**Background**

An online robotics brand needs a powered joint for the small humanoids, arms and walking robots that hobbyists and schools build. The product is a digital position servo with a fixed and a moving U-bracket. Users bolt such joints bracket to bracket. Stripped gears, burnt-out motors and parcels dropped on the way cause returns, so the joint has to stand all three.

**Goals**

- Stall torque of 2.94 N m (30 kg cm) from 6.8 V upward, for about 26 W at stall.
- 333 degrees a second without load at 6.8 V.
- 270 degrees of travel.
- Carries 3 kg on the moving bracket's mounting face for as long as it is powered, and takes landings at three times gravity.
- Free play at the moving bracket of 1 degree at most.
- Protects itself when left stalled.
- The user can open it, change gears and reset the moving bracket's starting angle with a screwdriver.
- Survives a 1 m drop in its retail box.

**Constraints**

- 30,000 a year.
- Complete joint: at most 100 g, 75 mm between the two mounting faces when straight, and 70 mm along the joint axis.
- Servo body on the standard 40 x 20 mm footprint. The output takes standard 25-tooth, 5.8 mm servo horns.
- Each mounting face takes M3 screws on a 10 mm square round a 6.5 mm centre hole.
- Supply of 4.8 to 8.4 V from batteries. Three-wire lead of at least 250 mm with the standard three-way 2.54 mm servo plug.
- Dry indoor use at about 25 °C.
- The maker is a small-drives manufacturer with machining, gear cutting, presswork, plastics and rubber moulding, die casting, heat treatment, finishing and electronics assembly, and with suppliers of motors, bearings, sintered parts, springs and fasteners.

The designer's answer:

**What 30 kg cm asks of a body 20 mm wide**

Two loads matter. Stall is 2.94 N m, which is 3 kg held 100 mm from the axis. The lasting load is 3 kg on the moving bracket's face. If I can keep that face 28 mm from the axis, it asks 29.4 N × 0.028 m = 0.82 N m, under a third of stall. Gears and pins are sized for stall, the motor's heat for the lasting load.

The first choice is how to hold the moving bracket. A bracket on the output shaft alone is simplest. But 3 kg centred between its legs then acts 26 mm below the drive disc, and adds 62 N to the lower output bearing. A landing at three times gravity makes that 185 N, on top of 300 N from the gears at stall. That is 485 N on a bearing rated at 440. A shaft right through the body would cure it, but I want the angle sensor and the board on that line. So the rear cover carries a fixed 5.8 mm stub on the output axis, and an idler disc turns on it under the second leg.

**Getting 222:1 past the output shaft**

A brushed motor 16 mm across and 20 long fits the body, parallel to the output axis. Wound for 2,000 rpm a volt, at 1.46 ohm, it makes 20 mN m from 4.2 A, where the board stops the current. With about 0.9 efficiency a mesh, four meshes pass 0.66, so I need 2.94 / (0.020 × 0.66) = 223:1.

Three meshes would need about 200:1. The gear cover is 17.6 mm wide inside, which limits the output gear to 32 teeth of module 0.5, or 3.2:1 from a 10-tooth pinion. The other two meshes would need nearly 8:1 each: 87 teeth, 26 mm across at module 0.3. They don't fit. Four meshes do: 11:49, 11:49, 10:35 and 10:32, which is 222:1.

A pin for each gear doesn't fit either, because the third would stand at the end wall. So the first and third gears share a middle pin, 10.75 mm from the output axis. The second runs on a pin directly above the motor pinion, on a small hollow tower, and its wheel is a bell that hangs over that tower. The last centre distance would normally be 10.5 mm. At that distance the third wheel, 14.4 mm across, would touch the 6.6 mm output shaft. At 10.75 it clears by 0.25 mm, and profile shift on the pinion makes up the difference.

The last mesh carries 2.94 / 0.008 = 370 N round the gear, 390 N along the flank. That needs case-hardened 16MnCr5. The motor pinion and first wheel see 0.020 / 0.00165 = 12 N and are brass. The three compound gears have separate pinions, because a hob can't run out beside a larger wheel. Each of these is hobbed right through, and shortened teeth at one end press into a toothed hole in the wheel. The middle pin is 2.01 mm hardened bearing steel. I estimate 1,200 MPa in it at stall; a 1.5 mm pin would see about 2,900.

The output gear runs on two bearings. The upper, an MR106, sits in the gear cover and takes 90 N of its 220. The lower, an open 686, sits inside the gear on a hollow post and takes 300 N of its 440. A moulded deck of glass-filled nylon carries that post, the tower, the motor and the sensor, so one tool sets their centres. The case screws clamp the deck between the gear cover and the middle case. I leave a 0.1 mm seam beside it so that the cover always bears on the deck.

**Heat, sensing and the lead**

At a third of stall the motor takes 1.4 A and loses about 3.8 W when hot. A nylon body would be light and cheap to form, but 1.5 mm of nylon round the motor would add some 3.8 × 0.0015 / (0.25 × 0.00067) = 34 °C to the winding. The middle case is therefore extruded aluminium, sawn to length and bored 16.06 mm for the motor, with heat-sink paste in the gap. I estimate 62 °C at the case and 105 °C in the winding. Bare metal burns from about 55 °C in a ten-second grip, and schoolchildren will handle this case, so the board, which has a thermistor beside the can, cuts the current back to keep it below that. The two covers stay glass-filled nylon, since moulding gives them bosses, stub and bearing seat in one piece.

A potentiometer with a 300-degree track sits on the output axis under the deck. It reads the output itself, so gear play doesn't falsify the reading. A nylon key that floats 0.2 mm a side turns it, so a small offset doesn't load its shaft.

The board lies in the rear cover, soldered to the motor's tabs. It chops the current at 4.2 A, falls back to 1.4 A after 2 s of stall, and lets go when the can reaches 80 °C. 1.4 A still gives about 1 N m, and the 55 °C limit leaves 0.88 of it, barely more than the 0.82 that the 3 kg asks at the face. The lead is 300 mm long and leaves the end face through a rubber grommet that the rear cover squeezes. The moving web passes round that end, so the lead turns back beside the case, between the legs.

**Two brackets and a swing of 135 degrees each way**

At each end of travel the moving web's edge swings past the side of the case. With the web's outer face at 28 mm, its inner edge stands (28 − 2 − 10) × 0.707 = 11.3 mm from the centre plane. The case is 10 mm there, so 1.3 mm is left. At 26 mm the two would collide.

Both brackets are 5052 aluminium, 20 mm wide, made in progressive dies, which 30,000 a year justifies. The long one is 2 mm thick and the short one 2.5, for landings. The short one is screwed to both covers and leaves 5 mm behind its web for nuts. The long one bolts to two turned aluminium discs, 20 mm across. Each of its legs has eight holes on a 14 mm circle for four screws, so it can be reset in 45-degree steps; the spline gives finer ones.

**Putting it together**

The middle pin's bush and the tower pin go into the deck first. The first gear slides in sideways under the tower, and the middle pin is pressed in through it. Sensor and motor are screwed on, and the middle case slides over the motor. The second gear, key, output gear and third gear follow from the front, then the gear cover. Board, grommet and rear cover close the back, and four 2 × 32 mm screws hold the case together. The brackets come last, with the servo powered to its centre.

To change gears, the user takes off both brackets, the drive disc and the four case screws. The upper bearing slides off the shaft with its cover. The third and second gears then lift out, and the output gear pulls off its post. The first gear stays, held by the pressed middle pin. The case screws form their threads in nylon, so they won't stand endless reopening.

**Against the brief**

- Stall torque: 0.020 × 222 × 0.66 = 2.93 N m, to be tested. At 6.8 V it holds only with a cold winding; at 105 °C it gives 2.93 × 6.8 / (4.2 × 1.92) = 2.5. The buyer must say whether cold ratings will do, for the power too.
- Power at stall: met with a cold winding, 4.2² × 1.46 = 26 W. Hot, or turning hard, it can draw 35 W on 8.4 V.
- Speed: 2,000 × 6.8 / 222 rpm is 368 degrees a second before friction, which may take 9 per cent of it; to be tested. A winding of 1,800 rpm a volt and 1.8 ohm would reach 330, and miss by about 1 per cent before friction and by more with it. The faster one has 1.8 × (1,800 / 2,000)² = 1.46 ohm, and takes 4.2 A at stall instead of 3.8.
- Travel: met, with 1.3 mm clear at both ends. There is no hard stop; the firmware sets the limits.
- 3 kg held: 0.82 N m at the face against 0.98 × √(30 / 37) = 0.88 sustained with the case at 55 °C, so at the current that lifts, it holds only if the load's centre lies within 2 mm of the face (0.88 / 29.4 = 30 mm from the axis). A larger motor has no mass left to grow by once the long web is thickened, so the board eases the current once the joint stands still and friction helps to hold: 0.88 / 0.66 = 1.33 N m, or 45 mm from the axis. The buyer must say how far out the load lies. Temperatures and holding to be tested.
- Landings: met for the short bracket by calculation, to be tested; open for the gears, which see 88 N × 0.028 m = 2.5 N m at the face, but more than stall if the load lies over 33 mm from the axis. 88 N × 64.5 mm, shared by two legs, would twist a 2 mm web of the short bracket at 114 MPa, against about 110 at yield in shear. At 2.5 mm it sees 114 × (2 / 2.5)² = 73 MPa. The idler also has 0.1 mm of play a side before it shares the load.
- Free play: estimated at 0.8 degrees, to be tested.
- Stall protection: provided, to be tested.
- Opening and resetting with a screwdriver: met, since every screw has a cross recess; how often the nylon threads stand it is to be tested.
- Changing gears with a screwdriver: missed for the first gear and the motor pinion, which are held by press fits; the other three gears come out by hand. Those two are sold as a complete middle case with motor and board, at a higher price. The buyer must agree to that, or the first gear needs a pin that pulls out by hand and a way out past the middle case.
- 1 m drop: to be tested once the box is designed; I would watch the nylon stub.
- Mass: estimated at 92 to 97 g, or 95 to 100 with the thicker long web that it needs; to be tested.
- Length between faces: met, 37.5 + 28 = 65.5 mm of 75.
- Length along the axis: met, 60.2 mm of 70 over the screw heads.
- Footprint, spline, lead and plug: met, at 40 × 20 mm, 25 teeth on 5.8 mm and 300 mm.
- Mounting holes: missed. At 3 mm they leave M3 screws no play, and must grow to 3.2.
- Supply from 4.8 to 8.4 V: to be tested at both ends.
- Dry indoor use: met; there are no seals.
- 30,000 a year: the processes suit it, but the maker must find a supplier for the extrusion.

Three weak spots remain. The last mesh's flanks see an estimated 2,200 MPa at stall, so repeated stalls will wear them; how many they stand must be worked out. The drive leg twists the long bracket's web to about 100 MPa at stall, near yield in shear, and under a long, light limb to 114 × 2.94 / 2.84 = 118, past it. It must be 2.5 mm thick too, which adds about 3 g and leaves 1 mm clear in the swing. Further holes outside the 10 mm square would leave 14 mm of web beside them, which would see about 150 MPa, past yield. The brief asks only for the square, so the web has no others, and it must be tested at stall. And there is no brake: a loaded limb drops when the supply is cut. The board must short-circuit the motor whenever it lets go or loses its supply, so that the limb sinks slowly; the circuit has to be worked out, and the model doesn't have it yet. That circuit, the mounting holes, the long web and the buyer's answers, first of all on the 3 kg, hold up its release.

design.py (build123d, millimetres) builds the pieces and their assembly, and ends with product, the parts list, where each made piece names the folder of its shop programs. Its other words: bodies: what moves as one, the first standing still; joins: how the copies of a body hold; joints: a tree, each at 0 in the pose drawn; couples: gears, screws, belts and cables; cables: drawn only; order: each copy with the way it comes from, and how far; show: about six seconds of the product at work; stands: false if it is held, hung or bolted down; mounted: what a wall, door or bench holds; part_of: the larger machine; yearly: how many are made in a year; spec: the ratings, loads, sizes and flows of such a product; drives: what moves each axis; tools: tool points with their payload. Part 1 of 2:

FILE: design.py
"""Dual-shaft digital robot servo, 30 kg cm, 270 degrees, with a fixed and a moving U-bracket.

The servo's own frame has Z along the output axis toward the spline, X toward the motor,
and its origin on the axis in the seam between gear cover and middle case.
"""
from math import acos, cos, degrees, pi, radians, sin, tan
from typing import NamedTuple

from build123d import *


# ---- Case
CASE_L, CASE_W, CASE_R, EDGE_R = 40, 20, 1.5, 0.5
COVER_H, MIDDLE_H = 11.5, 17.5
AXIS_FROM_END = 10
CASE_X = CASE_L / 2 - AXIS_FROM_END
SCREW_INSET = 2
SCREW_PITCH_X, SCREW_PITCH_Y = CASE_L - 2 * SCREW_INSET, CASE_W - 2 * SCREW_INSET
CLEAR_2, PILOT_2 = 2.2, 1.7  # holes for the 2 mm thread-forming screws
LEAD_IN = 0.3
DRAFT = 0.5
SLIP = 0.1  # play a side between case parts
GAP = 0.1  # between faces that must not rub
SEAM = 0.1  # the gear cover bears on the deck and stands this far off the middle case, so the case screws always clamp the deck
SNUG, SPIGOT_EDGE = 0.02, 0.2  # the deck's spigot is this tight a side in the gear cover and round its four posts
CRUSH, CRUSH_R, CRUSH_PITCH_X, CRUSH_PITCH_Y = 0.04, 0.5, 20, 9  # ribs that centre deck and rear cover in the middle case
POST_R = 2.1  # posts round the corner screws
GEAR_WALL, GEAR_ROOF = 1.2, 1.5
NOTCH_R, NOTCH_H, NOTCH_WALL = 2.2, 1.8, 1.1
COLLAR_D, COLLAR_H, COLLAR_LEAN, SHAFT_HOLE = 12.5, 0.9, 0.5, 6.6
REAR_WALL, ROOM_R = 1.7, 0.3
SHOULDER_D, SHOULDER_TOP_D, SHOULDER_H, SHOULDER_R = 12.5, 12.3, 1.3, 0.4
LAND_D, LAND_H = 7.6, 0.2  # the step at the stub's root, which the idler disc runs against
HOLLOW_D, HOLLOW_DEPTH = 10.5, 1  # under the shoulder
STUB_D, STUB_H, STUB_PILOT = 5.8, 5.5, 2.2
MARK_D, MARK_DEPTH, PIP_D, PIP_H = 3, 0.3, 1.4, 0.2
PIN_BOSS_WALL, BOSS_LINK_W = 1.75, 4.5  # round the middle pin's bush, and from there to the bearing's seat
BLIND_DEPTH, BLIND_FLOOR, BOSS_D, BOSS_SHIFT = 4.6, 0.9, 4, 0.4  # bosses for the bracket screws
SLEEVE_WALL, RIM, LIP_H, REAR_REBATE, REBATE_R = 1.5, 0.8, 1, 1.2, 1.5
CRADLE_WALL, CRADLE_PLAY, CRADLE_REACH = 1.3, 0.03, 5  # the motor is a slide fit in its bored cradle, bedded in heat-sink paste
LEDGE_X, LEDGE_Y, LEDGE_W, LEDGE_L = -5.6, 7.6, 3.2, 2.4  # ledges behind the board's free end

# ---- Brackets and discs
SHEET, SHORT_SHEET, BRACKET_W = 2, 2.5, 20  # the short bracket is thicker, for landings
LONG_SPAN, LONG_REACH = 56, 28
SHORT_SPAN = 2 * COVER_H + MIDDLE_H + 2 * SHORT_SHEET
SHORT_REACH, LEG_CORNER_R = 37.5, 2
LEG_X = CASE_X * 2  # the middle of the short bracket's legs
WEB_HOLE, WEB_BOLT, WEB_GRID = 6.5, 3, 10  # no holes outside the square: they would weaken the long web
LEG_HOLE, LEG_BOLT, BOLT_CIRCLE, LEG_BOLTS, DISC_BOLTS = 8, 2.7, 14, 8, 4
DISC_D, DISC_T, HUB_D, HUB_H, DISC_THREAD = 20, 2.5, 9, 2, 2.5
DISC_EDGE = 0.2
DISC_FLOOR, CENTRE_CLEAR = 1, 3.2
IDLER_BORE, IDLER_PLAY, IDLER_RECESS_D, IDLER_RECESS = 6, 0.3, 7.6, 0.3
IDLER_HUB_H = STUB_H - SHOULDER_H - LAND_H - IDLER_PLAY - DISC_T


# ---- Gear train, 222:1
class Gear(NamedTuple):
    module: float
    teeth: int
    shift: float
    tip_d: float
    thinned: float = 0  # the backlash of its mesh, all taken off the pinion

    @property
    def root_d(self):
        return self.module * (self.teeth + 2 * self.shift - 2.5)


class Bearing(NamedTuple):
    bore: float
    d: float
    width: float
    inner_ring_d: float
    outer_ring_bore: float


FAST_PINION, FAST_WHEEL = Gear(0.3, 11, 0.45, 4.1, 0.04), Gear(0.3, 49, -0.45, 15)
SECOND_PINION, THIRD_WHEEL = Gear(0.4, 10, 0.45, 5.1, 0.03), Gear(0.4, 35, -0.45, 14.4)
THIRD_PINION, OUTPUT_WHEEL = Gear(0.5, 10, 0.5, 6.4, 0.02), Gear(0.5, 32, 0, 16.9)
PRESSURE_ANGLE = 20
SPLINE_TEETH, SPLINE_D, SPLINE_ROOT_D, SPLINE_VEE = 25, 5.8, 5.3, 90  # the standard 25T servo spline, with vee grooves
SOCKET_BORE, SOCKET_D, SPLINE_PLAY = 5.5, 5.9, 0.01  # the drive disc clears roots and crests; anodising fills its flanks' play, to a push fit by hand
END_PLAY, WHEEL_GAP, WHEEL_ROOM = 0.3, 0.3, 0.15  # along each pin; between wheels; round the first wheel
PIN_X = 10.75
MOTOR_X = PIN_X + FAST_PINION.module * (FAST_PINION.teeth + FAST_WHEEL.teeth) / 2
FIRST_FACE, SECOND_FACE, THIRD_FACE, OUTPUT_FACE = 1, 1.4, 2.2, 4
FIRST_L, SECOND_L, THIRD_L, MOTOR_PINION_L = 2.9, 4.2, 6.8, 2
THIRD_HUB = 0.2  # keeps the third wheel off the tower pin's bush
FIRST_STUB, SECOND_STUB, THIRD_STUB = 3.6, 4.4, 5.6  # over the shortened teeth that carry the wheels
LIGHT_PRESS, PRESS, STUB_PRESS, STUB_EDGE = 0.01, 0.02, 0.02, 0.2
HARD_STUB_PRESS = 0.01  # the third wheel's toothed hole is hardened, and can't yield as the other two do
BELL_D, BELL_BORE, BELL_TOP = 9.6, 7.6, 1.5
PIN_D, PIN_BORE, PIN_EDGE, MIDDLE_PIN_L, TOWER_PIN_L = 2.01, 2.03, 0.2, 14.7, 10  # ground pins: tight in their seats in the deck, free in gears and cover
BUSH_D, BUSH_SEAT, BUSH_FLANGE_D, BUSH_FLANGE, BUSH_EDGE = 4.5, 2.5, 5.2, 0.2, 0.2
DECK_BUSH_SEAT, PIN_SEAT_D = 1.9, 2
UPPER_BEARING, LOWER_BEARING = Bearing(6, 10, 2.5, 7.2, 8.8), Bearing(6, 13, 3.5, 8, 11.1)  # MR106 and 686, both open
CAGE_INSET, RELIEF, SHAFT_FLOAT = 0.3, 0.2, 0.2
UPPER_SEAT_D, LOWER_SEAT_D = UPPER_BEARING.d - LIGHT_PRESS, LOWER_BEARING.d - LIGHT_PRESS  # N7
POST_D = LOWER_BEARING.bore + LIGHT_PRESS / 2  # k5
JOURNAL_D = UPPER_BEARING.bore - LIGHT_PRESS / 2  # g5: the gear cover goes on and comes off with its bearing
SKIRT_D, SKIRT_H = 14.6, 1.8  # under the output gear's teeth: it holds the lower bearing half below the last mesh
SHAFT_SHOULDER_D, SPLINE_L, CENTRE_THREAD, CENTRE_CORE, CENTRE_TAP_DEPTH = 6.6, 3.8, 3, 2.5, 6.5
KEY_W, KEY_R, KEY_H, KEY_SLOT_DEPTH, KEY_EDGE = 3.5, 0.5, 2.6, 1.7, 0.2
KEY_PRESS, KEY_GRIP, KEY_FLOAT = 0.02, 0.04, 0.2  # tight in the gear along its slot; tight on the blade; free a side across the slot

# ---- Gear deck
DECK_T, DECK_SINK, DECK_RIM = 2, 2.2, 1.2
TOWER_D, TOWER_CAP_D, TOWER_ROOF, TOWER_WINDOW, TOWER_DRAFT = 7, 4.6, 1.4, 1.2, 3
POST_SHOULDER_D, RIB_T, RIB_PITCH = 7.6, 1.2, 3
POCKET_WALL, POT_SCREW_R, POT_SCREW_ANGLE = 1.1, 7.8, 45

# ---- Motor, potentiometer and board
MOTOR_D, MOTOR_L, MOTOR_SHAFT_D, MOTOR_CAP_T, MOTOR_EDGE = 16, 20, 1.5, 1.5, 0.5
MOTOR_KNURL_D = MOTOR_SHAFT_D + PRESS  # a straight knurl with crests at 1.6 holds the pinion; drawn at its mean size
MOTOR_BOSS_D, MOTOR_BOSS_H, MOTOR_TAIL_H, MOTOR_END = 5, 0.8, 1.3, 3
ARMATURE_D, ARMATURE_L, AIR_GAP, UNIT_PLAY = 10, 11, 0.3, 0.02
MOTOR_THREAD, MOTOR_CLEAR, MOTOR_SCREW_PITCH, MOTOR_THREAD_DEPTH = 1.6, 1.7, 11, 2.6
TAB_W, TAB_T, TAB_L, TAB_ROOT, TAB_PITCH, TAB_HOLE = 1.5, 0.3, 1.8, 1, 11, 1.6
POT_D, POT_H, POT_SHAFT_D, POT_BLADE_T = 12, 4.5, 3, 1.2
POT_TONGUE_W, POT_TONGUE_REACH, POT_PLATE_T, POT_EAR_W = 6.5, 7.6, 1, 4
POT_LUG_PITCH, POT_LUG_Y, POT_LUG_L = 2.2, -6.4, 2.5
BOARD_L, BOARD_W, BOARD_T, BOARD_R = 31.5, 15, 1, 1  # 0.7 a side in the rear cover; the motor's screws let its free end stray 0.3
BOARD_HOLE, BOARD_NOTCH_W, BOARD_NOTCH_DEPTH = 5.5, 4.6, 1.8
LEAD_PAD_X, LEAD_PAD_PITCH, LEAD_PAD_HOLE, POT_PAD_X, POT_PAD_HOLE = -3.3, 2.4, 0.9, 0, 0.6

# ---- Lead
WIRE_D, POT_WIRE_D = 1.2, 0.7
LOOP_X, LOOP_Y, LOOP_R = 2, -2, 3  # slack in the potentiometer's wires, to solder them with the board lifted
LOOP_STEP = 1.2  # each loop stands this much further out than the last, so that the wires can cross
NECK_W, NECK_H, GROMMET_FLANGE, GROMMET_LIP, SNOUT_L, SNOUT_TAPER = 6, 4, 1, 0.8, 3.5, 8
NECK_SQUEEZE = 0.6  # the rear cover squeezes the grommet onto the lead
PLUG_L, PLUG_W, PLUG_T, PLUG_PITCH, PLUG_KEY = 14, 7.9, 2.6, 2.54, 0.6  # JR servo plug
LEAD_TURN_Y, LEAD_SIDE_X = 16, -25  # the lead passes between the short bracket's screw heads and the long bracket's leg
COIL_X, COIL_Y, COIL_R, COIL_PITCH, COIL_ANGLE, TAIL_L = -10, 4, 6, 4, 810, 7


# ---- Screws
class Screw(NamedTuple):
    d: float
    pitch: float  # negative: it forms its own thread
    length: float
    head_d: float
    head_h: float
    washer_d: float = 0
    washer_t: float = 0


CASE_SCREW, BRACKET_SCREW = Screw(2, -0.6, 32, 3.5, 1.4), Screw(2, -0.6, 6, 3.3, 1.3)
DISC_SCREW, OUTPUT_SCREW = Screw(DISC_THREAD, 0.45, 5, 5, 2.1), Screw(CENTRE_THREAD, 0.5, 6, 5.6, 2.4)
IDLER_SCREW = Screw(2.6, -0.9, 6, 5, 2, 7, 0.5)
MOTOR_SCREW, SENSOR_SCREW = Screw(MOTOR_THREAD, 0.35, 4, 3.2, 1.3), Screw(2, -0.6, 5, 3.3, 1.3)

# ---- Levels along the axis
FLOOR_Z = -DECK_SINK
DECK_Z = FLOOR_Z - DECK_T
FIRST_Z = FLOOR_Z + BUSH_FLANGE + END_PLAY / 3
SECOND_Z = FIRST_Z + FIRST_FACE + WHEEL_GAP
THIRD_Z = FIRST_Z + FIRST_L + END_PLAY / 3
OUTPUT_Z = THIRD_Z + GAP
TRAIN_TOP = THIRD_Z + THIRD_L
TOWER_TOP = TRAIN_TOP - SECOND_L - END_PLAY * 2 / 3
BELL_H = TRAIN_TOP - SECOND_L + BELL_TOP - SECOND_Z
BUSH_Z = TRAIN_TOP + END_PLAY / 3 + BUSH_FLANGE
PIN_TOP = BUSH_Z + BUSH_SEAT - GAP
TOWER_PIN_Z = PIN_TOP - TOWER_PIN_L
MOTOR_PINION_Z = SECOND_Z - MOTOR_PINION_L
TOWER_ROOM_Z = SECOND_Z + WHEEL_GAP
LOWER_Z = OUTPUT_Z - SKIRT_H
POST_TOP = LOWER_Z + LOWER_BEARING.width
SEAT_TOP = COVER_H - GAP - RELIEF
UPPER_Z = SEAT_TOP - UPPER_BEARING.width
KEY_Z = POST_TOP + RELIEF
EARS_Z = DECK_Z - POT_H + POT_PLATE_T
BOARD_Z = DECK_Z - MOTOR_L - BOARD_T
LEAD_Z = -MIDDLE_H - (NECK_H - NECK_SQUEEZE) / 2
REAR_Z = -MIDDLE_H - COVER_H
IDLER_Z = REAR_Z - STUB_H
DRIVE_Z = IDLER_Z + LONG_SPAN - 2 * SHEET
SHAFT_TOP = DRIVE_Z - DISC_FLOOR

# ---- Pose and ratings
AXIS_HEIGHT = 34
ARM_ANGLE, TRAVEL = 60, 270
STALL_TORQUE, RATED_TORQUE, SPEED = 2.94, 0.88, 333

UP = (Align.CENTER, Align.CENTER, Align.MIN)
DOWN = (Align.CENTER, Align.CENTER, Align.MAX)
CORNER_SCREWS = [(CASE_X + i * SCREW_PITCH_X / 2, j * SCREW_PITCH_Y / 2) for i in (-1, 1) for j in (-1, 1)]
CORNERS = [(CASE_X + i * CASE_L / 2, j * CASE_W / 2) for i in (-1, 1) for j in (-1, 1)]
REAR_SCREWS = [(LEG_X + i * SCREW_PITCH_Y / 2, j * SCREW_PITCH_Y / 2) for i in (-1, 1) for j in (-1, 1)]
FRONT_SCREWS = [(LEG_X, j * BOLT_CIRCLE / 2) for j in (-1, 1)]
MOTOR_SCREWS = [(MOTOR_X, j * MOTOR_SCREW_PITCH / 2) for j in (-1, 1)]
MOTOR_TABS = [(MOTOR_X, j * TAB_PITCH / 2) for j in (-1, 1)]
LEAD_PADS = [(LEAD_PAD_X, j * LEAD_PAD_PITCH) for j in (-1, 0, 1)]
# Ground, wiper and +3V3: the wiper is the potentiometer's middle lug, and the board's last pad.
POT_LUGS = [(i * POT_LUG_PITCH, POT_LUG_Y) for i in (-1, 0, 1)]
POT_PADS = [(POT_PAD_X + i * POT_LUG_PITCH, POT_LUG_Y) for i in (-1, 1, 0)]


def polar(radius, angle):
    return radius * cos(radians(angle)), radius * sin(radians(angle))


def bolt_circle(count, turn=0):
    return [polar(BOLT_CIRCLE / 2, turn + 360 * k / count) for k in range(count)]


POT_SCREWS = [polar(POT_SCREW_R, POT_SCREW_ANGLE + turn) for turn in (0, 180)]


# ---------------------------------------------------------------- shared sketches
def case_outline(inset=0, post_r=None, z=0):
    """The case's section, set in by inset, less a post round each corner screw."""
    with BuildSketch(Plane.XY.offset(z)) as outline:
        with Locations((CASE_X, 0)):
            RectangleRounded(CASE_L - 2 * inset, CASE_W - 2 * inset, CASE_R)
        if post_r:
            with Locations(*CORNERS):
                RectangleRounded(2 * (SCREW_INSET + post_r), 2 * (SCREW_INSET + post_r), post_r, mode=Mode.SUBTRACT)
    return outline.sketch


def crush_ribs(z=0):
    """Two ribs to each wall of a rebate of the middle case."""
    inset = RIM - CRUSH + CRUSH_R
    with BuildSketch(Plane.XY.offset(z)) as ribs:
        with Locations((CASE_X, 0)):
            for pitches in ((CRUSH_PITCH_X, CASE_W - 2 * inset), (CASE_L - 2 * inset, CRUSH_PITCH_Y)):
                with GridLocations(*pitches, 2, 2):
                    Circle(CRUSH_R)
    return ribs.sketch


def drafted(outline, height, angle=DRAFT):
    """An outline drawn up, or down, with walls that lean in by the angle."""
    with BuildPart() as body:
        extrude(outline, height)
        draft(body.faces().filter_by(Plane.XY, reverse=True), Plane(outline.face().center(), z_dir=(0, 0, height)), angle)
    return body.part


def cover_room(outline, height):
    """A cover's inside: drafted, and rounded where the walls meet the roof."""
    with BuildPart() as inside:
        add(drafted(outline, height))
        fillet(inside.edges().group_by(Axis.Z)[-1], ROOM_R)
    return inside.part


def flank(gear, tip_d, backlash):
    """Radius and angle from the tooth's middle at the root, and at foot, middle and tip of the involute."""
    alpha = radians(PRESSURE_ANGLE)
    pitch_r = gear.module * gear.teeth / 2
    base_r = pitch_r * cos(alpha)
    half = (gear.module * (pi / 2 + 2 * gear.shift * tan(alpha)) - backlash) / (2 * pitch_r) + tan(alpha) - alpha
    foot = max(base_r, gear.root_d / 2)
    radii = [foot, (3 * foot + tip_d) / 5, tip_d / 2]
    points = [(r, degrees(half - tan(acos(base_r / r)) + acos(base_r / r))) for r in radii]
    flare = degrees(gear.module / 5 / foot) if foot > gear.root_d / 2 else 0  # the root fillet as a straight line
    return [(gear.root_d / 2, points[0][1] + flare), *points]


def teeth(gear, tip_d=None, tight=0):
    """An involute outline with a tooth on +X."""
    root, foot, middle, tip = flank(gear, tip_d or gear.tip_d, gear.thinned + tight)
    step = 360 / gear.teeth
    with BuildSketch() as outline:
        with BuildLine():
            for k in range(gear.teeth):
                for side in (-1, 1):
                    points = [polar(r, k * step + side * angle) for r, angle in (root, foot, middle, tip)]
                    if foot[0] > root[0]:
                        Line(*points[:2])
                    ThreePointArc(*points[1:])
                ThreePointArc(*[polar(tip[0], k * step + side * tip[1]) for side in (-1, 0, 1)])
                ThreePointArc(*[polar(root[0], k * step + angle) for angle in (root[1], step / 2, step - root[1])])
        make_face()
    return outline.sketch


def stub_socket(pinion, stub_d, press=STUB_PRESS):
    """The toothed hole of a wheel: a press fit on its pinion's shortened teeth."""
    return teeth(pinion, stub_d - press, press)


def spline(root_d=SPLINE_ROOT_D, crest_d=SPLINE_D, play=0, z=0):
    """Straight-flanked teeth, as thick as their grooves half way up."""
    step, middle = 360 / SPLINE_TEETH, (SPLINE_ROOT_D + SPLINE_D) / 4
    slope = tan(radians(SPLINE_VEE - step) / 2)
    root, crest = [(r, degrees((pi * middle / SPLINE_TEETH + play) / 2 - (r - middle) * slope) / r) for r in (root_d / 2, crest_d / 2)]
    tooth = [(root, -1), (crest, -1), (crest, 1), (root, 1)]
    with BuildSketch(Plane.XY.offset(z)) as outline:
        Polygon(*[polar(r, k * step + side * angle) for k in range(SPLINE_TEETH) for (r, angle), side in tooth], align=None)
    return outline.sketch


def spline_socket(z=0):
    return spline(SOCKET_BORE, SOCKET_D, SPLINE_PLAY, z)


def half_section(points):
    """Half the section of a round piece, from (diameter, z) corners."""
    with BuildSketch(Plane.XZ) as section:
        Polygon(*[(d / 2, z) for d, z in points], align=None)
    return section.sketch


def pilot_section(d, depth, z):
    """A screw's hole with its lead-in, from level z downward."""
    return half_section([(0, z), (d + 2 * LEAD_IN, z), (d, z - LEAD_IN), (d, z - depth), (0, z - depth)])


def make_pilot(d, depth):
    """The core pin of such a hole."""
    with BuildPart() as pin:
        revolve(pilot_section(d, depth, 0), Axis.Z)
    return pin.part


def make_through_pilot(d, length):
    """Two tapered core pins that meet half way: the hole takes a screw from either end."""
    taper = length / 2 * tan(radians(DRAFT))
    with BuildPart() as pins:
        revolve(half_section([
            (0, 0), (d + 2 * LEAD_IN, 0), (d + taper, LEAD_IN), (d - taper, length / 2),
            (d + taper, length - LEAD_IN), (d + 2 * LEAD_IN, length), (0, length)]), Axis.Z)
    return pins.part


# ---------------------------------------------------------------- case
def make_gear_cover():
    ceiling = COVER_H - GEAR_ROOF
    notch_z = COVER_H - NOTCH_H
    mouth, relief_d = UPPER_BEARING.d + 2 * LEAD_IN, UPPER_BEARING.outer_ring_bore
    with BuildPart() as cover:
        extrude(case_outline(), COVER_H, taper=DRAFT)
        fillet(cover.edges().group_by(Axis.Z)[-1], EDGE_R)
        # the gear room, narrower under the corner notches
        add(drafted(case_outline(GEAR_WALL, POST_R), notch_z - NOTCH_WALL), mode=Mode.SUBTRACT)
        add(cover_room(case_outline(GEAR_WALL, NOTCH_R + NOTCH_WALL), ceiling), mode=Mode.SUBTRACT)
        with BuildSketch(Plane.XY.offset(notch_z)):
            with Locations(*CORNERS):
                RectangleRounded(2 * (SCREW_INSET + NOTCH_R), 2 * (SCREW_INSET + NOTCH_R), NOTCH_R)
        extrude(amount=NOTCH_H, mode=Mode.SUBTRACT)
        # seat of the upper bearing, with a collar outside
        with Locations((0, 0, BUSH_Z)):
            Cylinder(COLLAR_D / 2, ceiling - BUSH_Z, align=UP)
        with Locations((0, 0, COVER_H)):
            Cone(COLLAR_D / 2, COLLAR_D / 2 - COLLAR_LEAN, COLLAR_H, align=UP)
        # bosses of the two pin bushes; the middle one is tied to the bearing's seat and ribbed to both walls, along its load
        with BuildSketch(Plane.XY.offset(BUSH_Z)):
            with Locations((MOTOR_X, 0)):
                Circle(BUSH_D / 2 + GEAR_WALL)
            with Locations((PIN_X, 0)):
                Circle(BUSH_D / 2 + PIN_BOSS_WALL)
                with GridLocations(RIB_PITCH, 0, 2, 1):
                    Rectangle(RIB_T, CASE_W - GEAR_WALL)
                Rectangle(MOTOR_X - PIN_X, RIB_T, align=(Align.MIN, Align.CENTER))
                Rectangle(PIN_X - UPPER_BEARING.d / 2, BOSS_LINK_W, align=(Align.MAX, Align.CENTER))
        extrude(amount=ceiling - BUSH_Z)
        # bosses of the short bracket's screws
        with BuildSketch(Plane.XY.offset(ceiling)):
            with Locations(*[(LEG_X, j * (BOLT_CIRCLE / 2 + BOSS_SHIFT)) for j in (-1, 1)]):
                SlotOverall(BOSS_D + 2 * BOSS_SHIFT, BOSS_D, rotation=90)
        extrude(amount=GEAR_ROOF - BLIND_DEPTH - BLIND_FLOOR, taper=DRAFT)
        revolve(half_section([
            (0, BUSH_Z), (mouth, BUSH_Z), (UPPER_SEAT_D, BUSH_Z + LEAD_IN),
            (UPPER_SEAT_D, SEAT_TOP), (relief_d, SEAT_TOP), (relief_d, SEAT_TOP + RELIEF), (SHAFT_HOLE, SEAT_TOP + RELIEF),
            (SHAFT_HOLE, COVER_H + COLLAR_H), (0, COVER_H + COLLAR_H)]), Axis.Z, mode=Mode.SUBTRACT)
        with Locations(Location((PIN_X, 0, BUSH_Z), (180, 0, 0)), Location((MOTOR_X, 0, BUSH_Z), (180, 0, 0))):
            add(make_pilot(BUSH_D - PRESS, BUSH_SEAT), mode=Mode.SUBTRACT)
        with Locations(*[(x, y, COVER_H) for x, y in FRONT_SCREWS]):
            add(make_pilot(PILOT_2, BLIND_DEPTH), mode=Mode.SUBTRACT)
        with Locations(*CORNER_SCREWS):
            Cone(CLEAR_2 / 2 + notch_z * tan(radians(DRAFT)), CLEAR_2 / 2, notch_z, align=UP, mode=Mode.SUBTRACT)
    return cover.part


def sleeve_section(stock=0):
    """The extruded section: a cradle for the motor, with stock to bore it, and an open port for each corner screw."""
    cradle_r, inside_l, inside_w = MOTOR_D / 2 + CRADLE_PLAY, CASE_L - 2 * SLEEVE_WALL, CASE_W - 2 * SLEEVE_WALL
    with BuildSketch() as section:
        with Locations((CASE_X, 0)):
            RectangleRounded(CASE_L, CASE_W, CASE_R)
            Rectangle(inside_l, inside_w, mode=Mode.SUBTRACT)
        with Locations((MOTOR_X, 0)):
            Circle(cradle_r + CRADLE_WALL)
            Rectangle(CRADLE_REACH, inside_w, align=(Align.MIN, Align.CENTER))
            Circle(cradle_r - stock, mode=Mode.SUBTRACT)
        with Locations((MOTOR_X + CRADLE_REACH, 0)):
            Rectangle(CASE_X + inside_l / 2 - MOTOR_X - CRADLE_REACH, inside_w, align=(Align.MIN, Align.CENTER), mode=Mode.SUBTRACT)
        with Locations(*CORNER_SCREWS):
            Circle(CLEAR_2 / 2, mode=Mode.SUBTRACT)
        inside = ShapeList(corner for wire in section.face().inner_wires() for corner in wire.vertices())
        fillet(inside.filter_by(lambda corner: abs(corner.X - MOTOR_X) < MOTOR_D / 4), EDGE_R)
    return section.sketch


def make_middle_case():
    """Z runs from the rear seam."""
    front, floor, cradle_r = MIDDLE_H - SEAM, MIDDLE_H + DECK_Z, MOTOR_D / 2 + CRADLE_PLAY
    with BuildPart() as sleeve:
        extrude(sleeve_section(), front)
        # rebates for the rear cover's lip and for the gear deck, each with a lead-in
        for z, depth, way in ((0, REAR_REBATE, 1), (front, front - floor, -1)):
            for more, amount, taper in ((0, depth, 0), (LEAD_IN, LEAD_IN, 45)):
                with BuildSketch(Plane.XY.offset(z)):
                    with Locations((CASE_X, 0)):
                        RectangleRounded(CASE_L - 2 * (RIM - more), CASE_W - 2 * (RIM - more), REBATE_R + more)
                extrude(amount=way * amount, taper=taper, mode=Mode.SUBTRACT)
        with Locations((MOTOR_X, 0, floor)):
            Cone(cradle_r - LEAD_IN, cradle_r + LEAD_IN, 2 * LEAD_IN, align=DOWN, mode=Mode.SUBTRACT)
    return sleeve.part


def make_rear_cover():
    """Z runs outward from the seam."""
    floor = COVER_H - REAR_WALL
    middle_screws = REAR_SCREWS[:2]
    with BuildPart() as cover:
        extrude(case_outline(), COVER_H, taper=DRAFT)
        fillet(cover.edges().group_by(Axis.Z)[-1], EDGE_R)
        # the lip that enters the middle case
        extrude(case_outline(RIM + SLIP, POST_R), -LIP_H)
        extrude(crush_ribs(), LIP_H, dir=(0, 0, -1))
        extrude(case_outline(REAR_WALL, POST_R), -LIP_H, mode=Mode.SUBTRACT)
        add(cover_room(case_outline(REAR_WALL, POST_R), floor), mode=Mode.SUBTRACT)
        # bosses of the bracket screws and ledges for the board
        with BuildSketch(Plane.XY.offset(floor)):
            with Locations(*[(middle_screws[0][0], j * (SCREW_PITCH_Y / 2 - BOSS_SHIFT)) for j in (-1, 1)]):
                RectangleRounded(BOSS_D, BOSS_D - 2 * BOSS_SHIFT, CASE_R)
        extrude(amount=REAR_WALL - BLIND_DEPTH - BLIND_FLOOR, taper=DRAFT)
        with BuildSketch(Plane.XY.offset(floor)):
            with Locations(*[(LEDGE_X, j * LEDGE_Y) for j in (-1, 1)]):
                Rectangle(LEDGE_W, LEDGE_L)
        extrude(amount=GAP - BOARD_Z - MIDDLE_H - floor)
        # the idler pivot, cored from inside
        shoulder, top = COVER_H + SHOULDER_H, COVER_H + STUB_H
        with Locations((0, 0, COVER_H)):
            Cone(SHOULDER_D / 2, SHOULDER_TOP_D / 2, SHOULDER_H, align=UP)
        fillet(cover.edges().group_by(Axis.Z)[-1], SHOULDER_R)
        revolve(half_section([
            (0, shoulder), (LAND_D + 2 * LAND_H, shoulder), (LAND_D, shoulder + LAND_H), (STUB_D, shoulder + LAND_H),
            (STUB_D, top - LEAD_IN), (STUB_D - 2 * LEAD_IN, top), (0, top)]), Axis.Z)
        with Locations((0, 0, floor)):
            Cone(HOLLOW_D / 2, HOLLOW_D / 2 - HOLLOW_DEPTH, HOLLOW_DEPTH, align=UP, mode=Mode.SUBTRACT)
        revolve(pilot_section(STUB_PILOT, top - floor, top), Axis.Z, mode=Mode.SUBTRACT)
        with Locations(*CORNER_SCREWS):
            add(make_through_pilot(PILOT_2, COVER_H), mode=Mode.SUBTRACT)
        with Locations(*[(x, y, COVER_H) for x, y in middle_screws]):
            add(make_pilot(PILOT_2, BLIND_DEPTH), mode=Mode.SUBTRACT)
        with Locations((CASE_X, 0, COVER_H)):
            Cylinder(MARK_D / 2, MARK_DEPTH, align=DOWN, mode=Mode.SUBTRACT)
        with Locations((CASE_X, 0, COVER_H - MARK_DEPTH)):
            Cone(PIP_D / 2, PIP_D / 2 - PIP_H, PIP_H, align=UP)
        # the notch for the grommet
        with BuildSketch(Plane.XY.offset(-LIP_H)):
            with Locations((-AXIS_FROM_END, 0)):
                Rectangle(3 * REAR_WALL, NECK_W + GAP)
        extrude(amount=LIP_H + NECK_H - NECK_SQUEEZE, taper=DRAFT, mode=Mode.SUBTRACT)
    return cover.part


def make_tower_room():
    """The motor pinion's room under the tower, open toward the first wheel."""
    with BuildPart() as room:
        with Locations((MOTOR_X, 0, DECK_Z)):
            Cone(TOWER_D / 2 + DECK_T * tan(radians(TOWER_DRAFT)), TOWER_D / 2 - (TOWER_ROOM_Z - FLOOR_Z) * tan(radians(TOWER_DRAFT)), TOWER_ROOM_Z - DECK_Z, align=UP)
        split(bisect_by=Plane((MOTOR_X - TOWER_WINDOW, 0, TOWER_ROOM_Z), z_dir=(cos(radians(1)), 0, -sin(radians(1)))), keep=Keep.BOTTOM)
        with Locations((MOTOR_X, 0, DECK_Z)):
            Cone((MOTOR_BOSS_D + SLIP) / 2, MOTOR_BOSS_D / 2, TOWER_ROOM_Z - DECK_Z, align=UP)
    return room.part


def make_spigot():
    """Solid; the deck hollows it."""
    with BuildPart() as spigot:
        extrude(case_outline(GEAR_WALL - SNUG, POST_R - SNUG), LIP_H)
        chamfer(spigot.edges().group_by(Axis.Z)[-1], SPIGOT_EDGE)
    return spigot.part


def make_gear_deck():
    """Carries motor, sensor, pins and the lower bearing."""
    roof_z = TOWER_ROOM_Z + TOWER_ROOF
    inside, channel = RIM + SLIP + DECK_RIM, FAST_WHEEL.tip_d + 2 * WHEEL_ROOM
    with BuildPart() as deck:
        add(drafted(case_outline(RIM + SLIP, CLEAR_2 / 2 + SLIP, DECK_Z), -DECK_Z))
        extrude(crush_ribs(DECK_Z), DECK_T)
        # the rim that the gear cover presses on, and the spigot that wraps the cover's corner posts as four dowels
        add(make_spigot())
        add(drafted(case_outline(inside, POST_R + inside - GEAR_WALL, FLOOR_Z), LIP_H - FLOOR_Z, -DRAFT), mode=Mode.SUBTRACT)
        # the hollow post of the lower bearing, braced to the rim against its 300 N
        with BuildSketch(Plane.XY.offset(FLOOR_Z)):
            with GridLocations(RIB_PITCH, 0, 2, 1):
                Rectangle(RIB_T, CASE_W - 2 * SLEEVE_WALL)
            Rectangle(AXIS_FROM_END - SLEEVE_WALL, RIB_T, align=(Align.MAX, Align.CENTER))
        extrude(amount=LOWER_Z - WHEEL_GAP - FLOOR_Z, taper=DRAFT)
        with Locations((0, 0, FLOOR_Z)):
            Cone(POST_SHOULDER_D / 2 + 0.1, POST_SHOULDER_D / 2, LOWER_Z - FLOOR_Z, align=UP)
        # the first wheel slides in from one side, and its pin follows at once
        with BuildSketch(Plane.XY.offset(FLOOR_Z)):
            with Locations((PIN_X, CASE_W / 2)):
                SlotOverall(CASE_W + channel, channel, rotation=90)
        extrude(amount=OUTPUT_Z - FLOOR_Z, taper=-DRAFT, mode=Mode.SUBTRACT)
        revolve(half_section([(0, LOWER_Z), (POST_D, LOWER_Z), (POST_D, POST_TOP - LEAD_IN), (POST_D - 2 * LEAD_IN, POST_TOP), (0, POST_TOP)]), Axis.Z)
        # the tower over the motor pinion
        with Locations((MOTOR_X, 0, FLOOR_Z)):
            Cone(TOWER_D / 2, TOWER_D / 2 - (roof_z - FLOOR_Z) * tan(radians(TOWER_DRAFT)), roof_z - FLOOR_Z, align=UP)
        with Locations((MOTOR_X, 0, roof_z)):
            Cone(TOWER_CAP_D / 2 + 0.2, TOWER_CAP_D / 2, TOWER_TOP - roof_z, align=UP)
        add(make_tower_room(), mode=Mode.SUBTRACT)
        with Locations((MOTOR_X, 0, TOWER_TOP)):
            add(make_pilot(PIN_SEAT_D, TOWER_TOP - TOWER_PIN_Z), mode=Mode.SUBTRACT)
        # the potentiometer's pocket, with a boss under each of its ears
        with BuildSketch(Plane.XY.offset(DECK_Z), mode=Mode.PRIVATE) as pocket:
            Circle(POT_D / 2 + POCKET_WALL)
            with Locations(*POT_SCREWS):
                Circle(BOSS_D / 2)
            Circle(POT_D / 2 + SLIP, mode=Mode.SUBTRACT)
        add(drafted(pocket.sketch, EARS_Z - DECK_Z))
        with Locations(*[Location((x, y, EARS_Z), (180, 0, 0)) for x, y in POT_SCREWS]):
            add(make_pilot(PILOT_2, BLIND_DEPTH), mode=Mode.SUBTRACT)
        with Locations((0, 0, DECK_Z)):
            Cone(POT_SHAFT_D / 2 + 2 * GAP, POT_SHAFT_D / 2 + GAP, POST_TOP - DECK_Z, align=UP, mode=Mode.SUBTRACT)
        with Locations((PIN_X, 0, FLOOR_Z)):
            add(make_pilot(BUSH_D - PRESS, DECK_T), mode=Mode.SUBTRACT)
        with Locations(*[(x, y, DECK_Z) for x, y in MOTOR_SCREWS]):
            Cylinder(MOTOR_CLEAR / 2, DECK_T, align=UP, mode=Mode.SUBTRACT)
    return deck.part


def make_grommet():
    """X runs inward from the case's end face."""
    with BuildPart() as grommet:
        Box(REAR_WALL + SLIP, NECK_W, NECK_H, align=(Align.MIN, Align.CENTER, Align.CENTER))
        with Locations((-GROMMET_FLANGE / 2, 0, 0), (REAR_WALL + SLIP + GROMMET_FLANGE / 2, 0, 0)):
            Box(GROMMET_FLANGE, NECK_W + 2 * GROMMET_LIP, NECK_H + 2 * GROMMET_LIP)
        with BuildSketch(Plane.YZ.offset(-GROMMET_FLANGE)):
            RectangleRounded(NECK_W + 0.4, NECK_H, 1)
        extrude(amount=-SNOUT_L, taper=SNOUT_TAPER)
        with BuildSketch(Plane.YZ):
            SlotOverall(3 * WIRE_D, WIRE_D)
        extrude(amount=2 * SNOUT_L, both=True, mode=Mode.SUBTRACT)
    return grommet.part


# ---------------------------------------------------------------- gear train
def pinion(gear, length, stub_d, stub_l):
    """Z runs from the end that carries the wheel."""
    outside = gear.tip_d + 1
    with BuildPart() as part:
        extrude(teeth(gear), length)
        revolve(half_section([(stub_d - 2 * STUB_EDGE, 0), (stub_d, STUB_EDGE), (stub_d, stub_l), (outside, stub_l), (outside, 0)]), Axis.Z, mode=Mode.SUBTRACT)
        Cylinder(PIN_BORE / 2, length, align=UP, mode=Mode.SUBTRACT)
    return part.part


def make_motor_pinion():
    """Its teeth are chamfered at the end that slides into mesh."""
    tip, top = FAST_PINION.tip_d, MOTOR_PINION_L
    with BuildPart() as part:
        extrude(teeth(FAST_PINION), top)
        revolve(half_section([(tip - 2 * LEAD_IN, top), (tip + 2 * LEAD_IN, top - 2 * LEAD_IN), (tip + 2 * LEAD_IN, top)]), Axis.Z, mode=Mode.SUBTRACT)
        Cylinder(MOTOR_SHAFT_D / 2, top, align=UP, mode=Mode.SUBTRACT)
    return part.part


def make_first_pinion():
    return pinion(FAST_PINION, FIRST_L, FIRST_STUB, FIRST_FACE)


def make_second_pinion():
    return pinion(SECOND_PINION, SECOND_L, SECOND_STUB, BELL_TOP)


def make_third_pinion():
    return pinion(THIRD_PINION, THIRD_L, THIRD_STUB, THIRD_HUB + THIRD_FACE)


def make_first_wheel():
    with BuildPart() as wheel:
        extrude(teeth(FAST_WHEEL), FIRST_FACE)
        extrude(stub_socket(FAST_PINION, FIRST_STUB), FIRST_FACE, mode=Mode.SUBTRACT)
    return wheel.part


def make_second_wheel():
    """A bell over the deck's tower."""
    with BuildPart() as wheel:
        extrude(teeth(FAST_WHEEL), SECOND_FACE)
        Cylinder(BELL_D / 2, BELL_H, align=UP)
        chamfer(wheel.edges().group_by(Axis.Z)[-1], LEAD_IN)
        Cylinder(BELL_BORE / 2, BELL_H - BELL_TOP, align=UP, mode=Mode.SUBTRACT)
        extrude(stub_socket(SECOND_PINION, SECOND_STUB), BELL_H, mode=Mode.SUBTRACT)
    return wheel.part


def make_third_wheel():
    with BuildPart() as wheel:
        extrude(teeth(THIRD_WHEEL), THIRD_FACE)
        extrude(stub_socket(THIRD_PINION, THIRD_STUB, HARD_STUB_PRESS), THIRD_FACE, mode=Mode.SUBTRACT)
    return wheel.part


def make_output_gear():
    """Z runs from the end of the skirt. The lower bearing and the sensor's key lie inside it."""
    face, shoulder, top, key = SKIRT_H + OUTPUT_FACE, UPPER_Z - SHAFT_FLOAT - LOWER_Z, SHAFT_TOP - LOWER_Z, KEY_Z - LOWER_Z
    journal_end = SEAT_TOP + LEAD_IN - LOWER_Z
    _, _, width, _, relief_d = LOWER_BEARING
    with BuildPart() as gear:
        Cylinder(SKIRT_D / 2, SKIRT_H, align=UP)
        extrude(Plane.XY.offset(SKIRT_H) * teeth(OUTPUT_WHEEL), OUTPUT_FACE)
        revolve(half_section([
            (0, face), (SHAFT_SHOULDER_D, face), (SHAFT_SHOULDER_D, shoulder), (JOURNAL_D, shoulder), (JOURNAL_D, journal_end),
            (SPLINE_D, journal_end + LEAD_IN), (SPLINE_D, top - SPLINE_L), (0, top - SPLINE_L)]), Axis.Z)
        extrude(spline(z=top - SPLINE_L), SPLINE_L)
        revolve(half_section([(SPLINE_D - 2 * LEAD_IN, top), (SPLINE_D + 2 * LEAD_IN, top - 2 * LEAD_IN), (SPLINE_D + 2 * LEAD_IN, top)]), Axis.Z, mode=Mode.SUBTRACT)
        revolve(half_section([
            (0, 0), (LOWER_SEAT_D + 2 * LEAD_IN, 0), (LOWER_SEAT_D, LEAD_IN), (LOWER_SEAT_D, width), (relief_d, width), (relief_d, key), (CENTRE_CORE, key),
            (CENTRE_CORE, top - CENTRE_TAP_DEPTH), (CENTRE_THREAD, top - CENTRE_TAP_DEPTH), (CENTRE_THREAD, top), (0, top)]), Axis.Z, mode=Mode.SUBTRACT)
        with BuildSketch(Plane.XY.offset(key)):
            RectangleRounded(KEY_W, KEY_W + 2 * KEY_FLOAT, KEY_R)
        extrude(amount=KEY_H, mode=Mode.SUBTRACT)
    return gear.part


def make_key_slot():
    """The slot for the potentiometer's blade, flared at its mouth."""
    half = (POT_BLADE_T - KEY_GRIP) / 2
    flank = [(half + KEY_EDGE, 0), (half, KEY_EDGE), (half, KEY_SLOT_DEPTH)]
    with BuildPart() as slot:
        with BuildSketch(Plane.YZ):
            Polygon(*flank, *[(-y, z) for y, z in flank[::-1]], align=None)
        extrude(amount=(KEY_W + KEY_PRESS) / 2, both=True)
    return slot.part


def make_sensor_key():
    """An Oldham key: it slides along the blade and, across it, in the gear, so its cheeks spring freely and it takes up an offset.
    It may go in either way round, since the drive disc is fitted with the servo powered to its centre."""
    with BuildPart() as key:
        with BuildSketch():
            RectangleRounded(KEY_W + KEY_PRESS, KEY_W, KEY_R)
        extrude(amount=KEY_H)
        chamfer(key.edges().group_by(Axis.Z)[-1], LEAD_IN)
        add(make_key_slot(), mode=Mode.SUBTRACT)
    return key.part


def flanged_bush(seat, bore):
    """Knurled outside. Z runs from the seat of the flange toward the gears."""
    with BuildPart() as bush:
        revolve(half_section([
            (bore, -seat), (BUSH_D - 2 * BUSH_EDGE, -seat), (BUSH_D, BUSH_EDGE - seat), (BUSH_D, 0), (BUSH_FLANGE_D, 0),
            (BUSH_FLANGE_D, BUSH_FLANGE), (bore + 2 * BUSH_EDGE, BUSH_FLANGE), (bore, BUSH_FLANGE - BUSH_EDGE)]), Axis.Z)
    return bush.part


def make_pin_bush():
    """In the gear cover; it slides over a pin's head."""
    return flanged_bush(BUSH_SEAT, PIN_BORE)


def make_deck_bush():
    """It grips the middle pin's foot."""
    return flanged_bush(DECK_BUSH_SEAT, PIN_SEAT_D)


def gear_pin(length):
    with BuildPart() as pin:
        Cylinder(PIN_D / 2, length, align=UP)
        chamfer(pin.edges().filter_by(GeomType.CIRCLE), PIN_EDGE)
    return pin.part


def make_middle_pin():
    """Pressed in until it is flush with the far end of the deck's bush."""
    return gear_pin(MIDDLE_PIN_L)


def make_tower_pin():
    return gear_pin(TOWER_PIN_L)


# ---------------------------------------------------------------- brackets and discs
def u_section(span, height, sheet=SHEET):
    """A bracket's section: the web's outside lies on Z = 0 and the legs stand up.
    The bends have the least inside radius, the sheet's own thickness."""
    with BuildSketch(Plane.YZ) as section:
        RectangleRounded(span, 2 * height, 2 * sheet, align=(Align.CENTER, Align.MIN))
        with Locations((0, height)):
            RectangleRounded(span - 2 * sheet, 2 * (height - sheet), sheet, mode=Mode.SUBTRACT)
            Rectangle(2 * span, 2 * height, align=(Align.CENTER, Align.MIN), mode=Mode.SUBTRACT)
    return section.sketch


def make_long_bracket():
    with BuildPart() as bracket:
        extrude(u_section(LONG_SPAN, LONG_REACH + BRACKET_W / 2), BRACKET_W / 2, both=True)
        with BuildSketch(Plane.XZ):
            Rectangle(BRACKET_W, LONG_REACH, align=(Align.CENTER, Align.MIN))
            with Locations((0, LONG_REACH)):
                Circle(BRACKET_W / 2)
                Circle(LEG_HOLE / 2, mode=Mode.SUBTRACT)
                with PolarLocations(BOLT_CIRCLE / 2, LEG_BOLTS):
                    Circle(LEG_BOLT / 2, mode=Mode.SUBTRACT)
        extrude(amount=LONG_SPAN, both=True, mode=Mode.INTERSECT)
        Hole(WEB_HOLE / 2, SHEET)
        with GridLocations(WEB_GRID, WEB_GRID, 2, 2):
            Hole(WEB_BOLT / 2, SHEET)
    return bracket.part


def make_short_bracket():
    """The square leg, on -Y, lies on the rear cover; the round one on the gear cover."""
    middle = SHORT_REACH - LEG_X
    height = middle + BRACKET_W / 2
    with BuildPart() as bracket:
        extrude(u_section(SHORT_SPAN, height, SHORT_SHEET), BRACKET_W / 2, both=True)
        ends = bracket.edges().filter_by(Axis.Y).group_by(Axis.Z)[-1].group_by(Axis.Y)
        fillet(ends[0], LEG_CORNER_R)
        with BuildSketch(Plane.XZ):
            with Locations((0, middle)):
                Rectangle(BRACKET_W + 2, BRACKET_W, align=(Align.CENTER, Align.MIN))
                Circle(BRACKET_W / 2, mode=Mode.SUBTRACT)
                Circle(LEG_HOLE / 2)
            with Locations(*[(y, SHORT_REACH - x) for x, y in FRONT_SCREWS]):
                Circle(CLEAR_2 / 2)
        extrude(amount=-SHORT_SPAN, mode=Mode.SUBTRACT)
        with BuildSketch(Plane.XZ):
            with Locations((0, middle)):
                Circle(LEG_HOLE / 2)
            with Locations(*[(y, SHORT_REACH - x) for x, y in REAR_SCREWS]):
                Circle(CLEAR_2 / 2)
        extrude(amount=SHORT_SPAN, mode=Mode.SUBTRACT)
        Hole(WEB_HOLE / 2, SHORT_SHEET)
        with GridLocations(WEB_GRID, WEB_GRID, 2, 2):
            Hole(WEB_BOLT / 2, SHORT_SHEET)
    return bracket.part


def disc_outside(hub_h):
    """Z runs from the face that carries the bracket toward the case."""
    top = DISC_T + hub_h
    return [(DISC_D - 2 * DISC_EDGE, 0), (DISC_D, DISC_EDGE), (DISC_D, DISC_T - DISC_EDGE), (DISC_D - 2 * DISC_EDGE, DISC_T),
            (HUB_D, DISC_T), (HUB_D, top - DISC_EDGE), (HUB_D - 2 * DISC_EDGE, top)]


def make_drive_disc():
    top = DISC_T + HUB_H
    with BuildPart() as disc:
        revolve(half_section([*disc_outside(HUB_H), (CENTRE_CLEAR, top), (CENTRE_CLEAR, 0)]), Axis.Z)
        extrude(spline_socket(DISC_FLOOR), top, mode=Mode.SUBTRACT)
        revolve(pilot_section(SOCKET_BORE, 2 * LEAD_IN, top), Axis.Z, mode=Mode.SUBTRACT)
        with PolarLocations(BOLT_CIRCLE / 2, DISC_BOLTS):
            Hole(DISC_THREAD / 2, top)
    return disc.part


def make_idler_disc():
    top = DISC_T + IDLER_HUB_H
    with BuildPart() as disc:
        revolve(half_section([
            *disc_outside(IDLER_HUB_H), (IDLER_BORE + 2 * LEAD_IN, top), (IDLER_BORE, top - LEAD_IN),
            (IDLER_BORE, IDLER_RECESS), (IDLER_RECESS_D, IDLER_RECESS), (IDLER_RECESS_D, 0)]), Axis.Z)
        with PolarLocations(BOLT_CIRCLE / 2, DISC_BOLTS):
            Hole(DISC_THREAD / 2, top)
    return disc.part


# ---------------------------------------------------------------- board
def board_outline():
    """Notched round the rear cover's bosses, and pierced for the motor's tail."""
    with BuildSketch() as outline:
        with Locations((CASE_X, 0)):
            RectangleRounded(BOARD_L, BOARD_W, BOARD_R)
        with Locations((REAR_SCREWS[0][0], 0)):
            with GridLocations(0, BOARD_W, 1, 2):
                RectangleRounded(BOARD_NOTCH_W, 2 * BOARD_NOTCH_DEPTH, BOARD_R, mode=Mode.SUBTRACT)
        with Locations((MOTOR_X, 0)):
            Circle(BOARD_HOLE / 2, mode=Mode.SUBTRACT)
    return outline.sketch


def make_control_board():
    with BuildPart() as board:
        extrude(board_outline(), BOARD_T)
        for places, d in ((MOTOR_TABS, TAB_HOLE), (LEAD_PADS, LEAD_PAD_HOLE), (POT_PADS, POT_PAD_HOLE)):
            with Locations(*places):
                Hole(d / 2, BOARD_T)
    return board.part


# ---------------------------------------------------------------- bought parts
def make_motor_can():
    """Z runs from the mounting face along the shaft."""
    with BuildPart() as can:
        Cylinder(MOTOR_D / 2, MOTOR_L - MOTOR_CAP_T, align=DOWN)
        fillet(can.edges().group_by(Axis.Z)[-1], MOTOR_EDGE)
        Cylinder(MOTOR_BOSS_D / 2, MOTOR_BOSS_H, align=UP)
        with Locations((0, 0, MOTOR_BOSS_H)):
            Hole(MOTOR_SHAFT_D / 2 + UNIT_PLAY, MOTOR_L)
        with Locations((0, 0, -MOTOR_L / 2)):
            Cylinder(ARMATURE_D / 2 + AIR_GAP, MOTOR_L - 2 * MOTOR_END, mode=Mode.SUBTRACT)
        with GridLocations(0, MOTOR_SCREW_PITCH, 1, 2):
            Cylinder(MOTOR_THREAD / 2, MOTOR_THREAD_DEPTH, align=DOWN, mode=Mode.SUBTRACT)
    return can.part


def make_motor_cap():
    """The plastic end that holds brushes and tabs, and keeps the board off the can. Z runs inward from its outer face."""
    with BuildPart() as cap:
        Cylinder(MOTOR_D / 2, MOTOR_CAP_T, align=UP)
        fillet(cap.edges().group_by(Axis.Z)[0], MOTOR_EDGE)
        Cylinder(MOTOR_BOSS_D / 2, MOTOR_TAIL_H, align=DOWN)
        Cylinder(MOTOR_SHAFT_D / 2 + UNIT_PLAY, MOTOR_CAP_T, align=UP, mode=Mode.SUBTRACT)
        with GridLocations(0, TAB_PITCH, 1, 2):
            Box(TAB_W, TAB_T, TAB_ROOT, align=UP, mode=Mode.SUBTRACT)
    return cap.part

def make_motor_tab():
    with BuildPart() as tab:
        Box(TAB_W, TAB_T, TAB_ROOT + TAB_L, align=DOWN)
    return tab.part


def make_motor_rotor():
    top = MOTOR_PINION_Z + MOTOR_PINION_L - DECK_Z
    with BuildPart() as rotor:
        with Locations((0, 0, top)):
            Cylinder(MOTOR_SHAFT_D / 2, top + MOTOR_L - MOTOR_BOSS_H, align=DOWN)
            Cylinder(MOTOR_KNURL_D / 2, MOTOR_PINION_L, align=DOWN)
        chamfer(rotor.edges().group_by(Axis.Z)[-1], STUB_EDGE)
        with Locations((0, 0, -MOTOR_L / 2)):
            Cylinder(ARMATURE_D / 2, ARMATURE_L)
    return rotor.part


def make_pot_body():
    """Z runs from the mounting face along the shaft."""
    with BuildPart() as body:
        Cylinder(POT_D / 2, POT_H, align=DOWN)
        chamfer(body.edges().group_by(Axis.Z)[-1], LEAD_IN)
        with Locations((0, 0, -POT_H)):
            Box(POT_TONGUE_W, POT_TONGUE_REACH, POT_PLATE_T, align=(Align.CENTER, Align.MAX, Align.MIN))
        with BuildSketch(Plane.XY.offset(-POT_H)):
            SlotCenterToCenter(2 * POT_SCREW_R, POT_EAR_W, rotation=POT_SCREW_ANGLE)
            with Locations(*POT_SCREWS):
                Circle(CLEAR_2 / 2, mode=Mode.SUBTRACT)
        extrude(amount=POT_PLATE_T)
        with Locations((0, POT_LUG_Y, -POT_H)):
            with GridLocations(POT_LUG_PITCH, 0, 3, 1):
                Box(1, TAB_T, POT_LUG_L, align=DOWN)
        Cylinder(POT_SHAFT_D / 2 + UNIT_PLAY, POT_H - 1, align=DOWN, mode=Mode.SUBTRACT)
    return body.part


def make_pot_shaft():
    flats, top = KEY_Z - DECK_Z - GAP, KEY_Z + KEY_SLOT_DEPTH - DECK_Z - GAP
    with BuildPart() as shaft:
        with Locations((0, 0, top)):
            Cylinder(POT_SHAFT_D / 2, top + POT_H - 1, align=DOWN)
        with Locations((0, 0, flats)):
            with GridLocations(0, POT_BLADE_T + POT_SHAFT_D, 1, 2):
                Box(2 * POT_SHAFT_D, POT_SHAFT_D, top, align=UP, mode=Mode.SUBTRACT)
        chamfer(shaft.edges().filter_by(Axis.X).group_by(Axis.Z)[-1], 0.2)
    return shaft.part


def make_inner_ring(size):
    with BuildPart() as ring:
        Cylinder(size.inner_ring_d / 2, size.width, align=UP)
        Cylinder(size.bore / 2, size.width, align=UP, mode=Mode.SUBTRACT)
    return ring.part


def make_outer_ring(size):
    _, d, width, inner_d, bore = size
    with BuildPart() as ring:
        revolve(half_section([
            (d, 0), (d, width), (bore, width), (bore, width - CAGE_INSET),
            (inner_d, width - CAGE_INSET), (inner_d, CAGE_INSET), (bore, CAGE_INSET), (bore, 0)]), Axis.Z)
    return ring.part


def make_screw(size):
    """A cross-recessed pan head screw; some have a washer formed under the head."""
    d, _, length, head_d, head_h, washer_d, washer_t = size
    top = washer_t + head_h
    with BuildPart() as screw:
        Cylinder(head_d / 2, top, align=UP)
        fillet(screw.edges().group_by(Axis.Z)[-1], head_h * 0.55)
        if washer_d:
            Cylinder(washer_d / 2, washer_t, align=UP)
        Cylinder(d / 2, length, align=DOWN)
        chamfer(screw.edges().group_by(Axis.Z)[0], d * 0.12)
        for plane in (Plane.XZ, Plane.YZ):
            with BuildSketch(plane):
                with Locations((0, top)):
                    Trapezoid(head_d * 0.6, head_h * 0.7, 55, rotation=180, align=(Align.CENTER, Align.MIN))
            extrude(amount=d * 0.11, both=True, mode=Mode.SUBTRACT)
    return screw.part


def make_plug():
    """X runs from the wires to the mating face. The two chamfers key it."""
    with BuildPart() as plug:
        Box(PLUG_L, PLUG_W, PLUG_T, align=(Align.MIN, Align.CENTER, Align.MIN))
        chamfer(plug.edges().filter_by(Axis.X).group_by(Axis.Z)[-1], PLUG_KEY)
        for x, size, depth in ((0, 1.6, 3), (PLUG_L, 1, -7)):
            with BuildSketch(Plane.YZ.offset(x)):
                with Locations((0, PLUG_T / 2)):
                    with GridLocations(PLUG_PITCH, 0, 3, 1):
                        Rectangle(size, size)
            extrude(amount=depth, mode=Mode.SUBTRACT)
    return plug.part


# ---------------------------------------------------------------- places
SERVO = Plane((-MIDDLE_H / 2, 0, AXIS_HEIGHT), x_dir=(0, -1, 0), z_dir=(-1, 0, 0)).location
ARM_TURN = 180 - ARM_ANGLE


def at(x=0, y=0, z=0, turn=0, over=False):
    """A place in the servo's frame; over turns the piece upside down."""
    return SERVO * Pos(x, y, z) * Rot(0, 0, turn) * Rot(180 * over, 0, 0)


def point(x=0, y=0, z=0):
    return [round(v, 3) for v in at(x, y, z).position]


def meshed(driver, turn, toward, follower):
    """The turn at which a gear meshes with one that stands at turn and sees it in the direction toward."""
    return (toward + 180 + ((toward - turn) * driver.teeth + 180) / follower.teeth) % (360 / follower.teeth)


THIRD_TURN = meshed(OUTPUT_WHEEL, ARM_TURN, 0, THIRD_PINION)
SECOND_TURN = meshed(THIRD_WHEEL, THIRD_TURN, 0, SECOND_PINION)
FIRST_TURN = meshed(FAST_WHEEL, SECOND_TURN, 180, FAST_PINION)
MOTOR_TURN = meshed(FAST_WHEEL, FIRST_TURN, 0, FAST_PINION)

# The lead is 300 long. At each end of its travel the long bracket's web comes within 1.3 of the case,
# so the lead turns back under the case and passes that place beside it, between the two brackets' legs.
LEAD_X = -LEAD_Z - MIDDLE_H / 2
LEAD_WAY = [  # place from the axis, heading, and the way across its three wires
    ((LEAD_X, AXIS_FROM_END - REAR_WALL - GROMMET_FLANGE, 0), (0, 1, 0), (0, 0, 1)),
    ((LEAD_X, LEAD_TURN_Y, 0), (0, 1, 0), (0, 0, 1)),
    ((10, 21.5, -6), (-1, 0, -5), (1, 1, 0)),
    ((7, 16, -12), (-1, -2, 0), (2, -1, 0)),
    ((-8, -2, -13), (-4, -3, 0), (3, -4, 0)),
    ((-20, -11, -13), (-4, -3, 1), (3, -4, 0)),
    ((LEAD_SIDE_X, -17.5, -8.5), (0, -3, 2), (0, -2, -3)),
    ((LEAD_SIDE_X, -25, -5.5), (0, -1, 0), (0, 0, -1)),
    ((LEAD_SIDE_X, -31, -11), (0, 0, -1), (0, 1, 0)),
    ((-19, -26, -24), (1, 1, -1), (1, 0, 1)),
]


def lead(k):
    """The way of one wire of the lead: k = -1 ground, 0 supply, 1 signal. Its spare length lies in a coil."""
    floor = WIRE_D / 2
    way = [(point(*LEAD_PADS[k + 1], BOARD_Z + BOARD_T), [-1, 0, 0])]
    for place, heading, across in LEAD_WAY:
        way.append((list(Vector(0, 0, AXIS_HEIGHT) + place + Vector(across).normalized() * k * WIRE_D), list(heading)))
    way.append(([COIL_X + COIL_R + k * WIRE_D, COIL_Y - 1.5 * COIL_R, floor + 1.5 * WIRE_D], [0, 1, 0]))
    for angle in range(0, COIL_ANGLE + 1, 45):
        radius = COIL_R + COIL_PITCH * angle / 360
        u, v = polar(radius + k * WIRE_D, angle)
        way.append(([COIL_X + u, COIL_Y + v, floor], [*polar(1, angle + 90), 0]))
    way.append(([COIL_X - TAIL_L, COIL_Y + radius + k * PLUG_PITCH, PLUG_T / 2], [-1, 0, 0]))
    return [["case", place, heading] for place, heading in way]
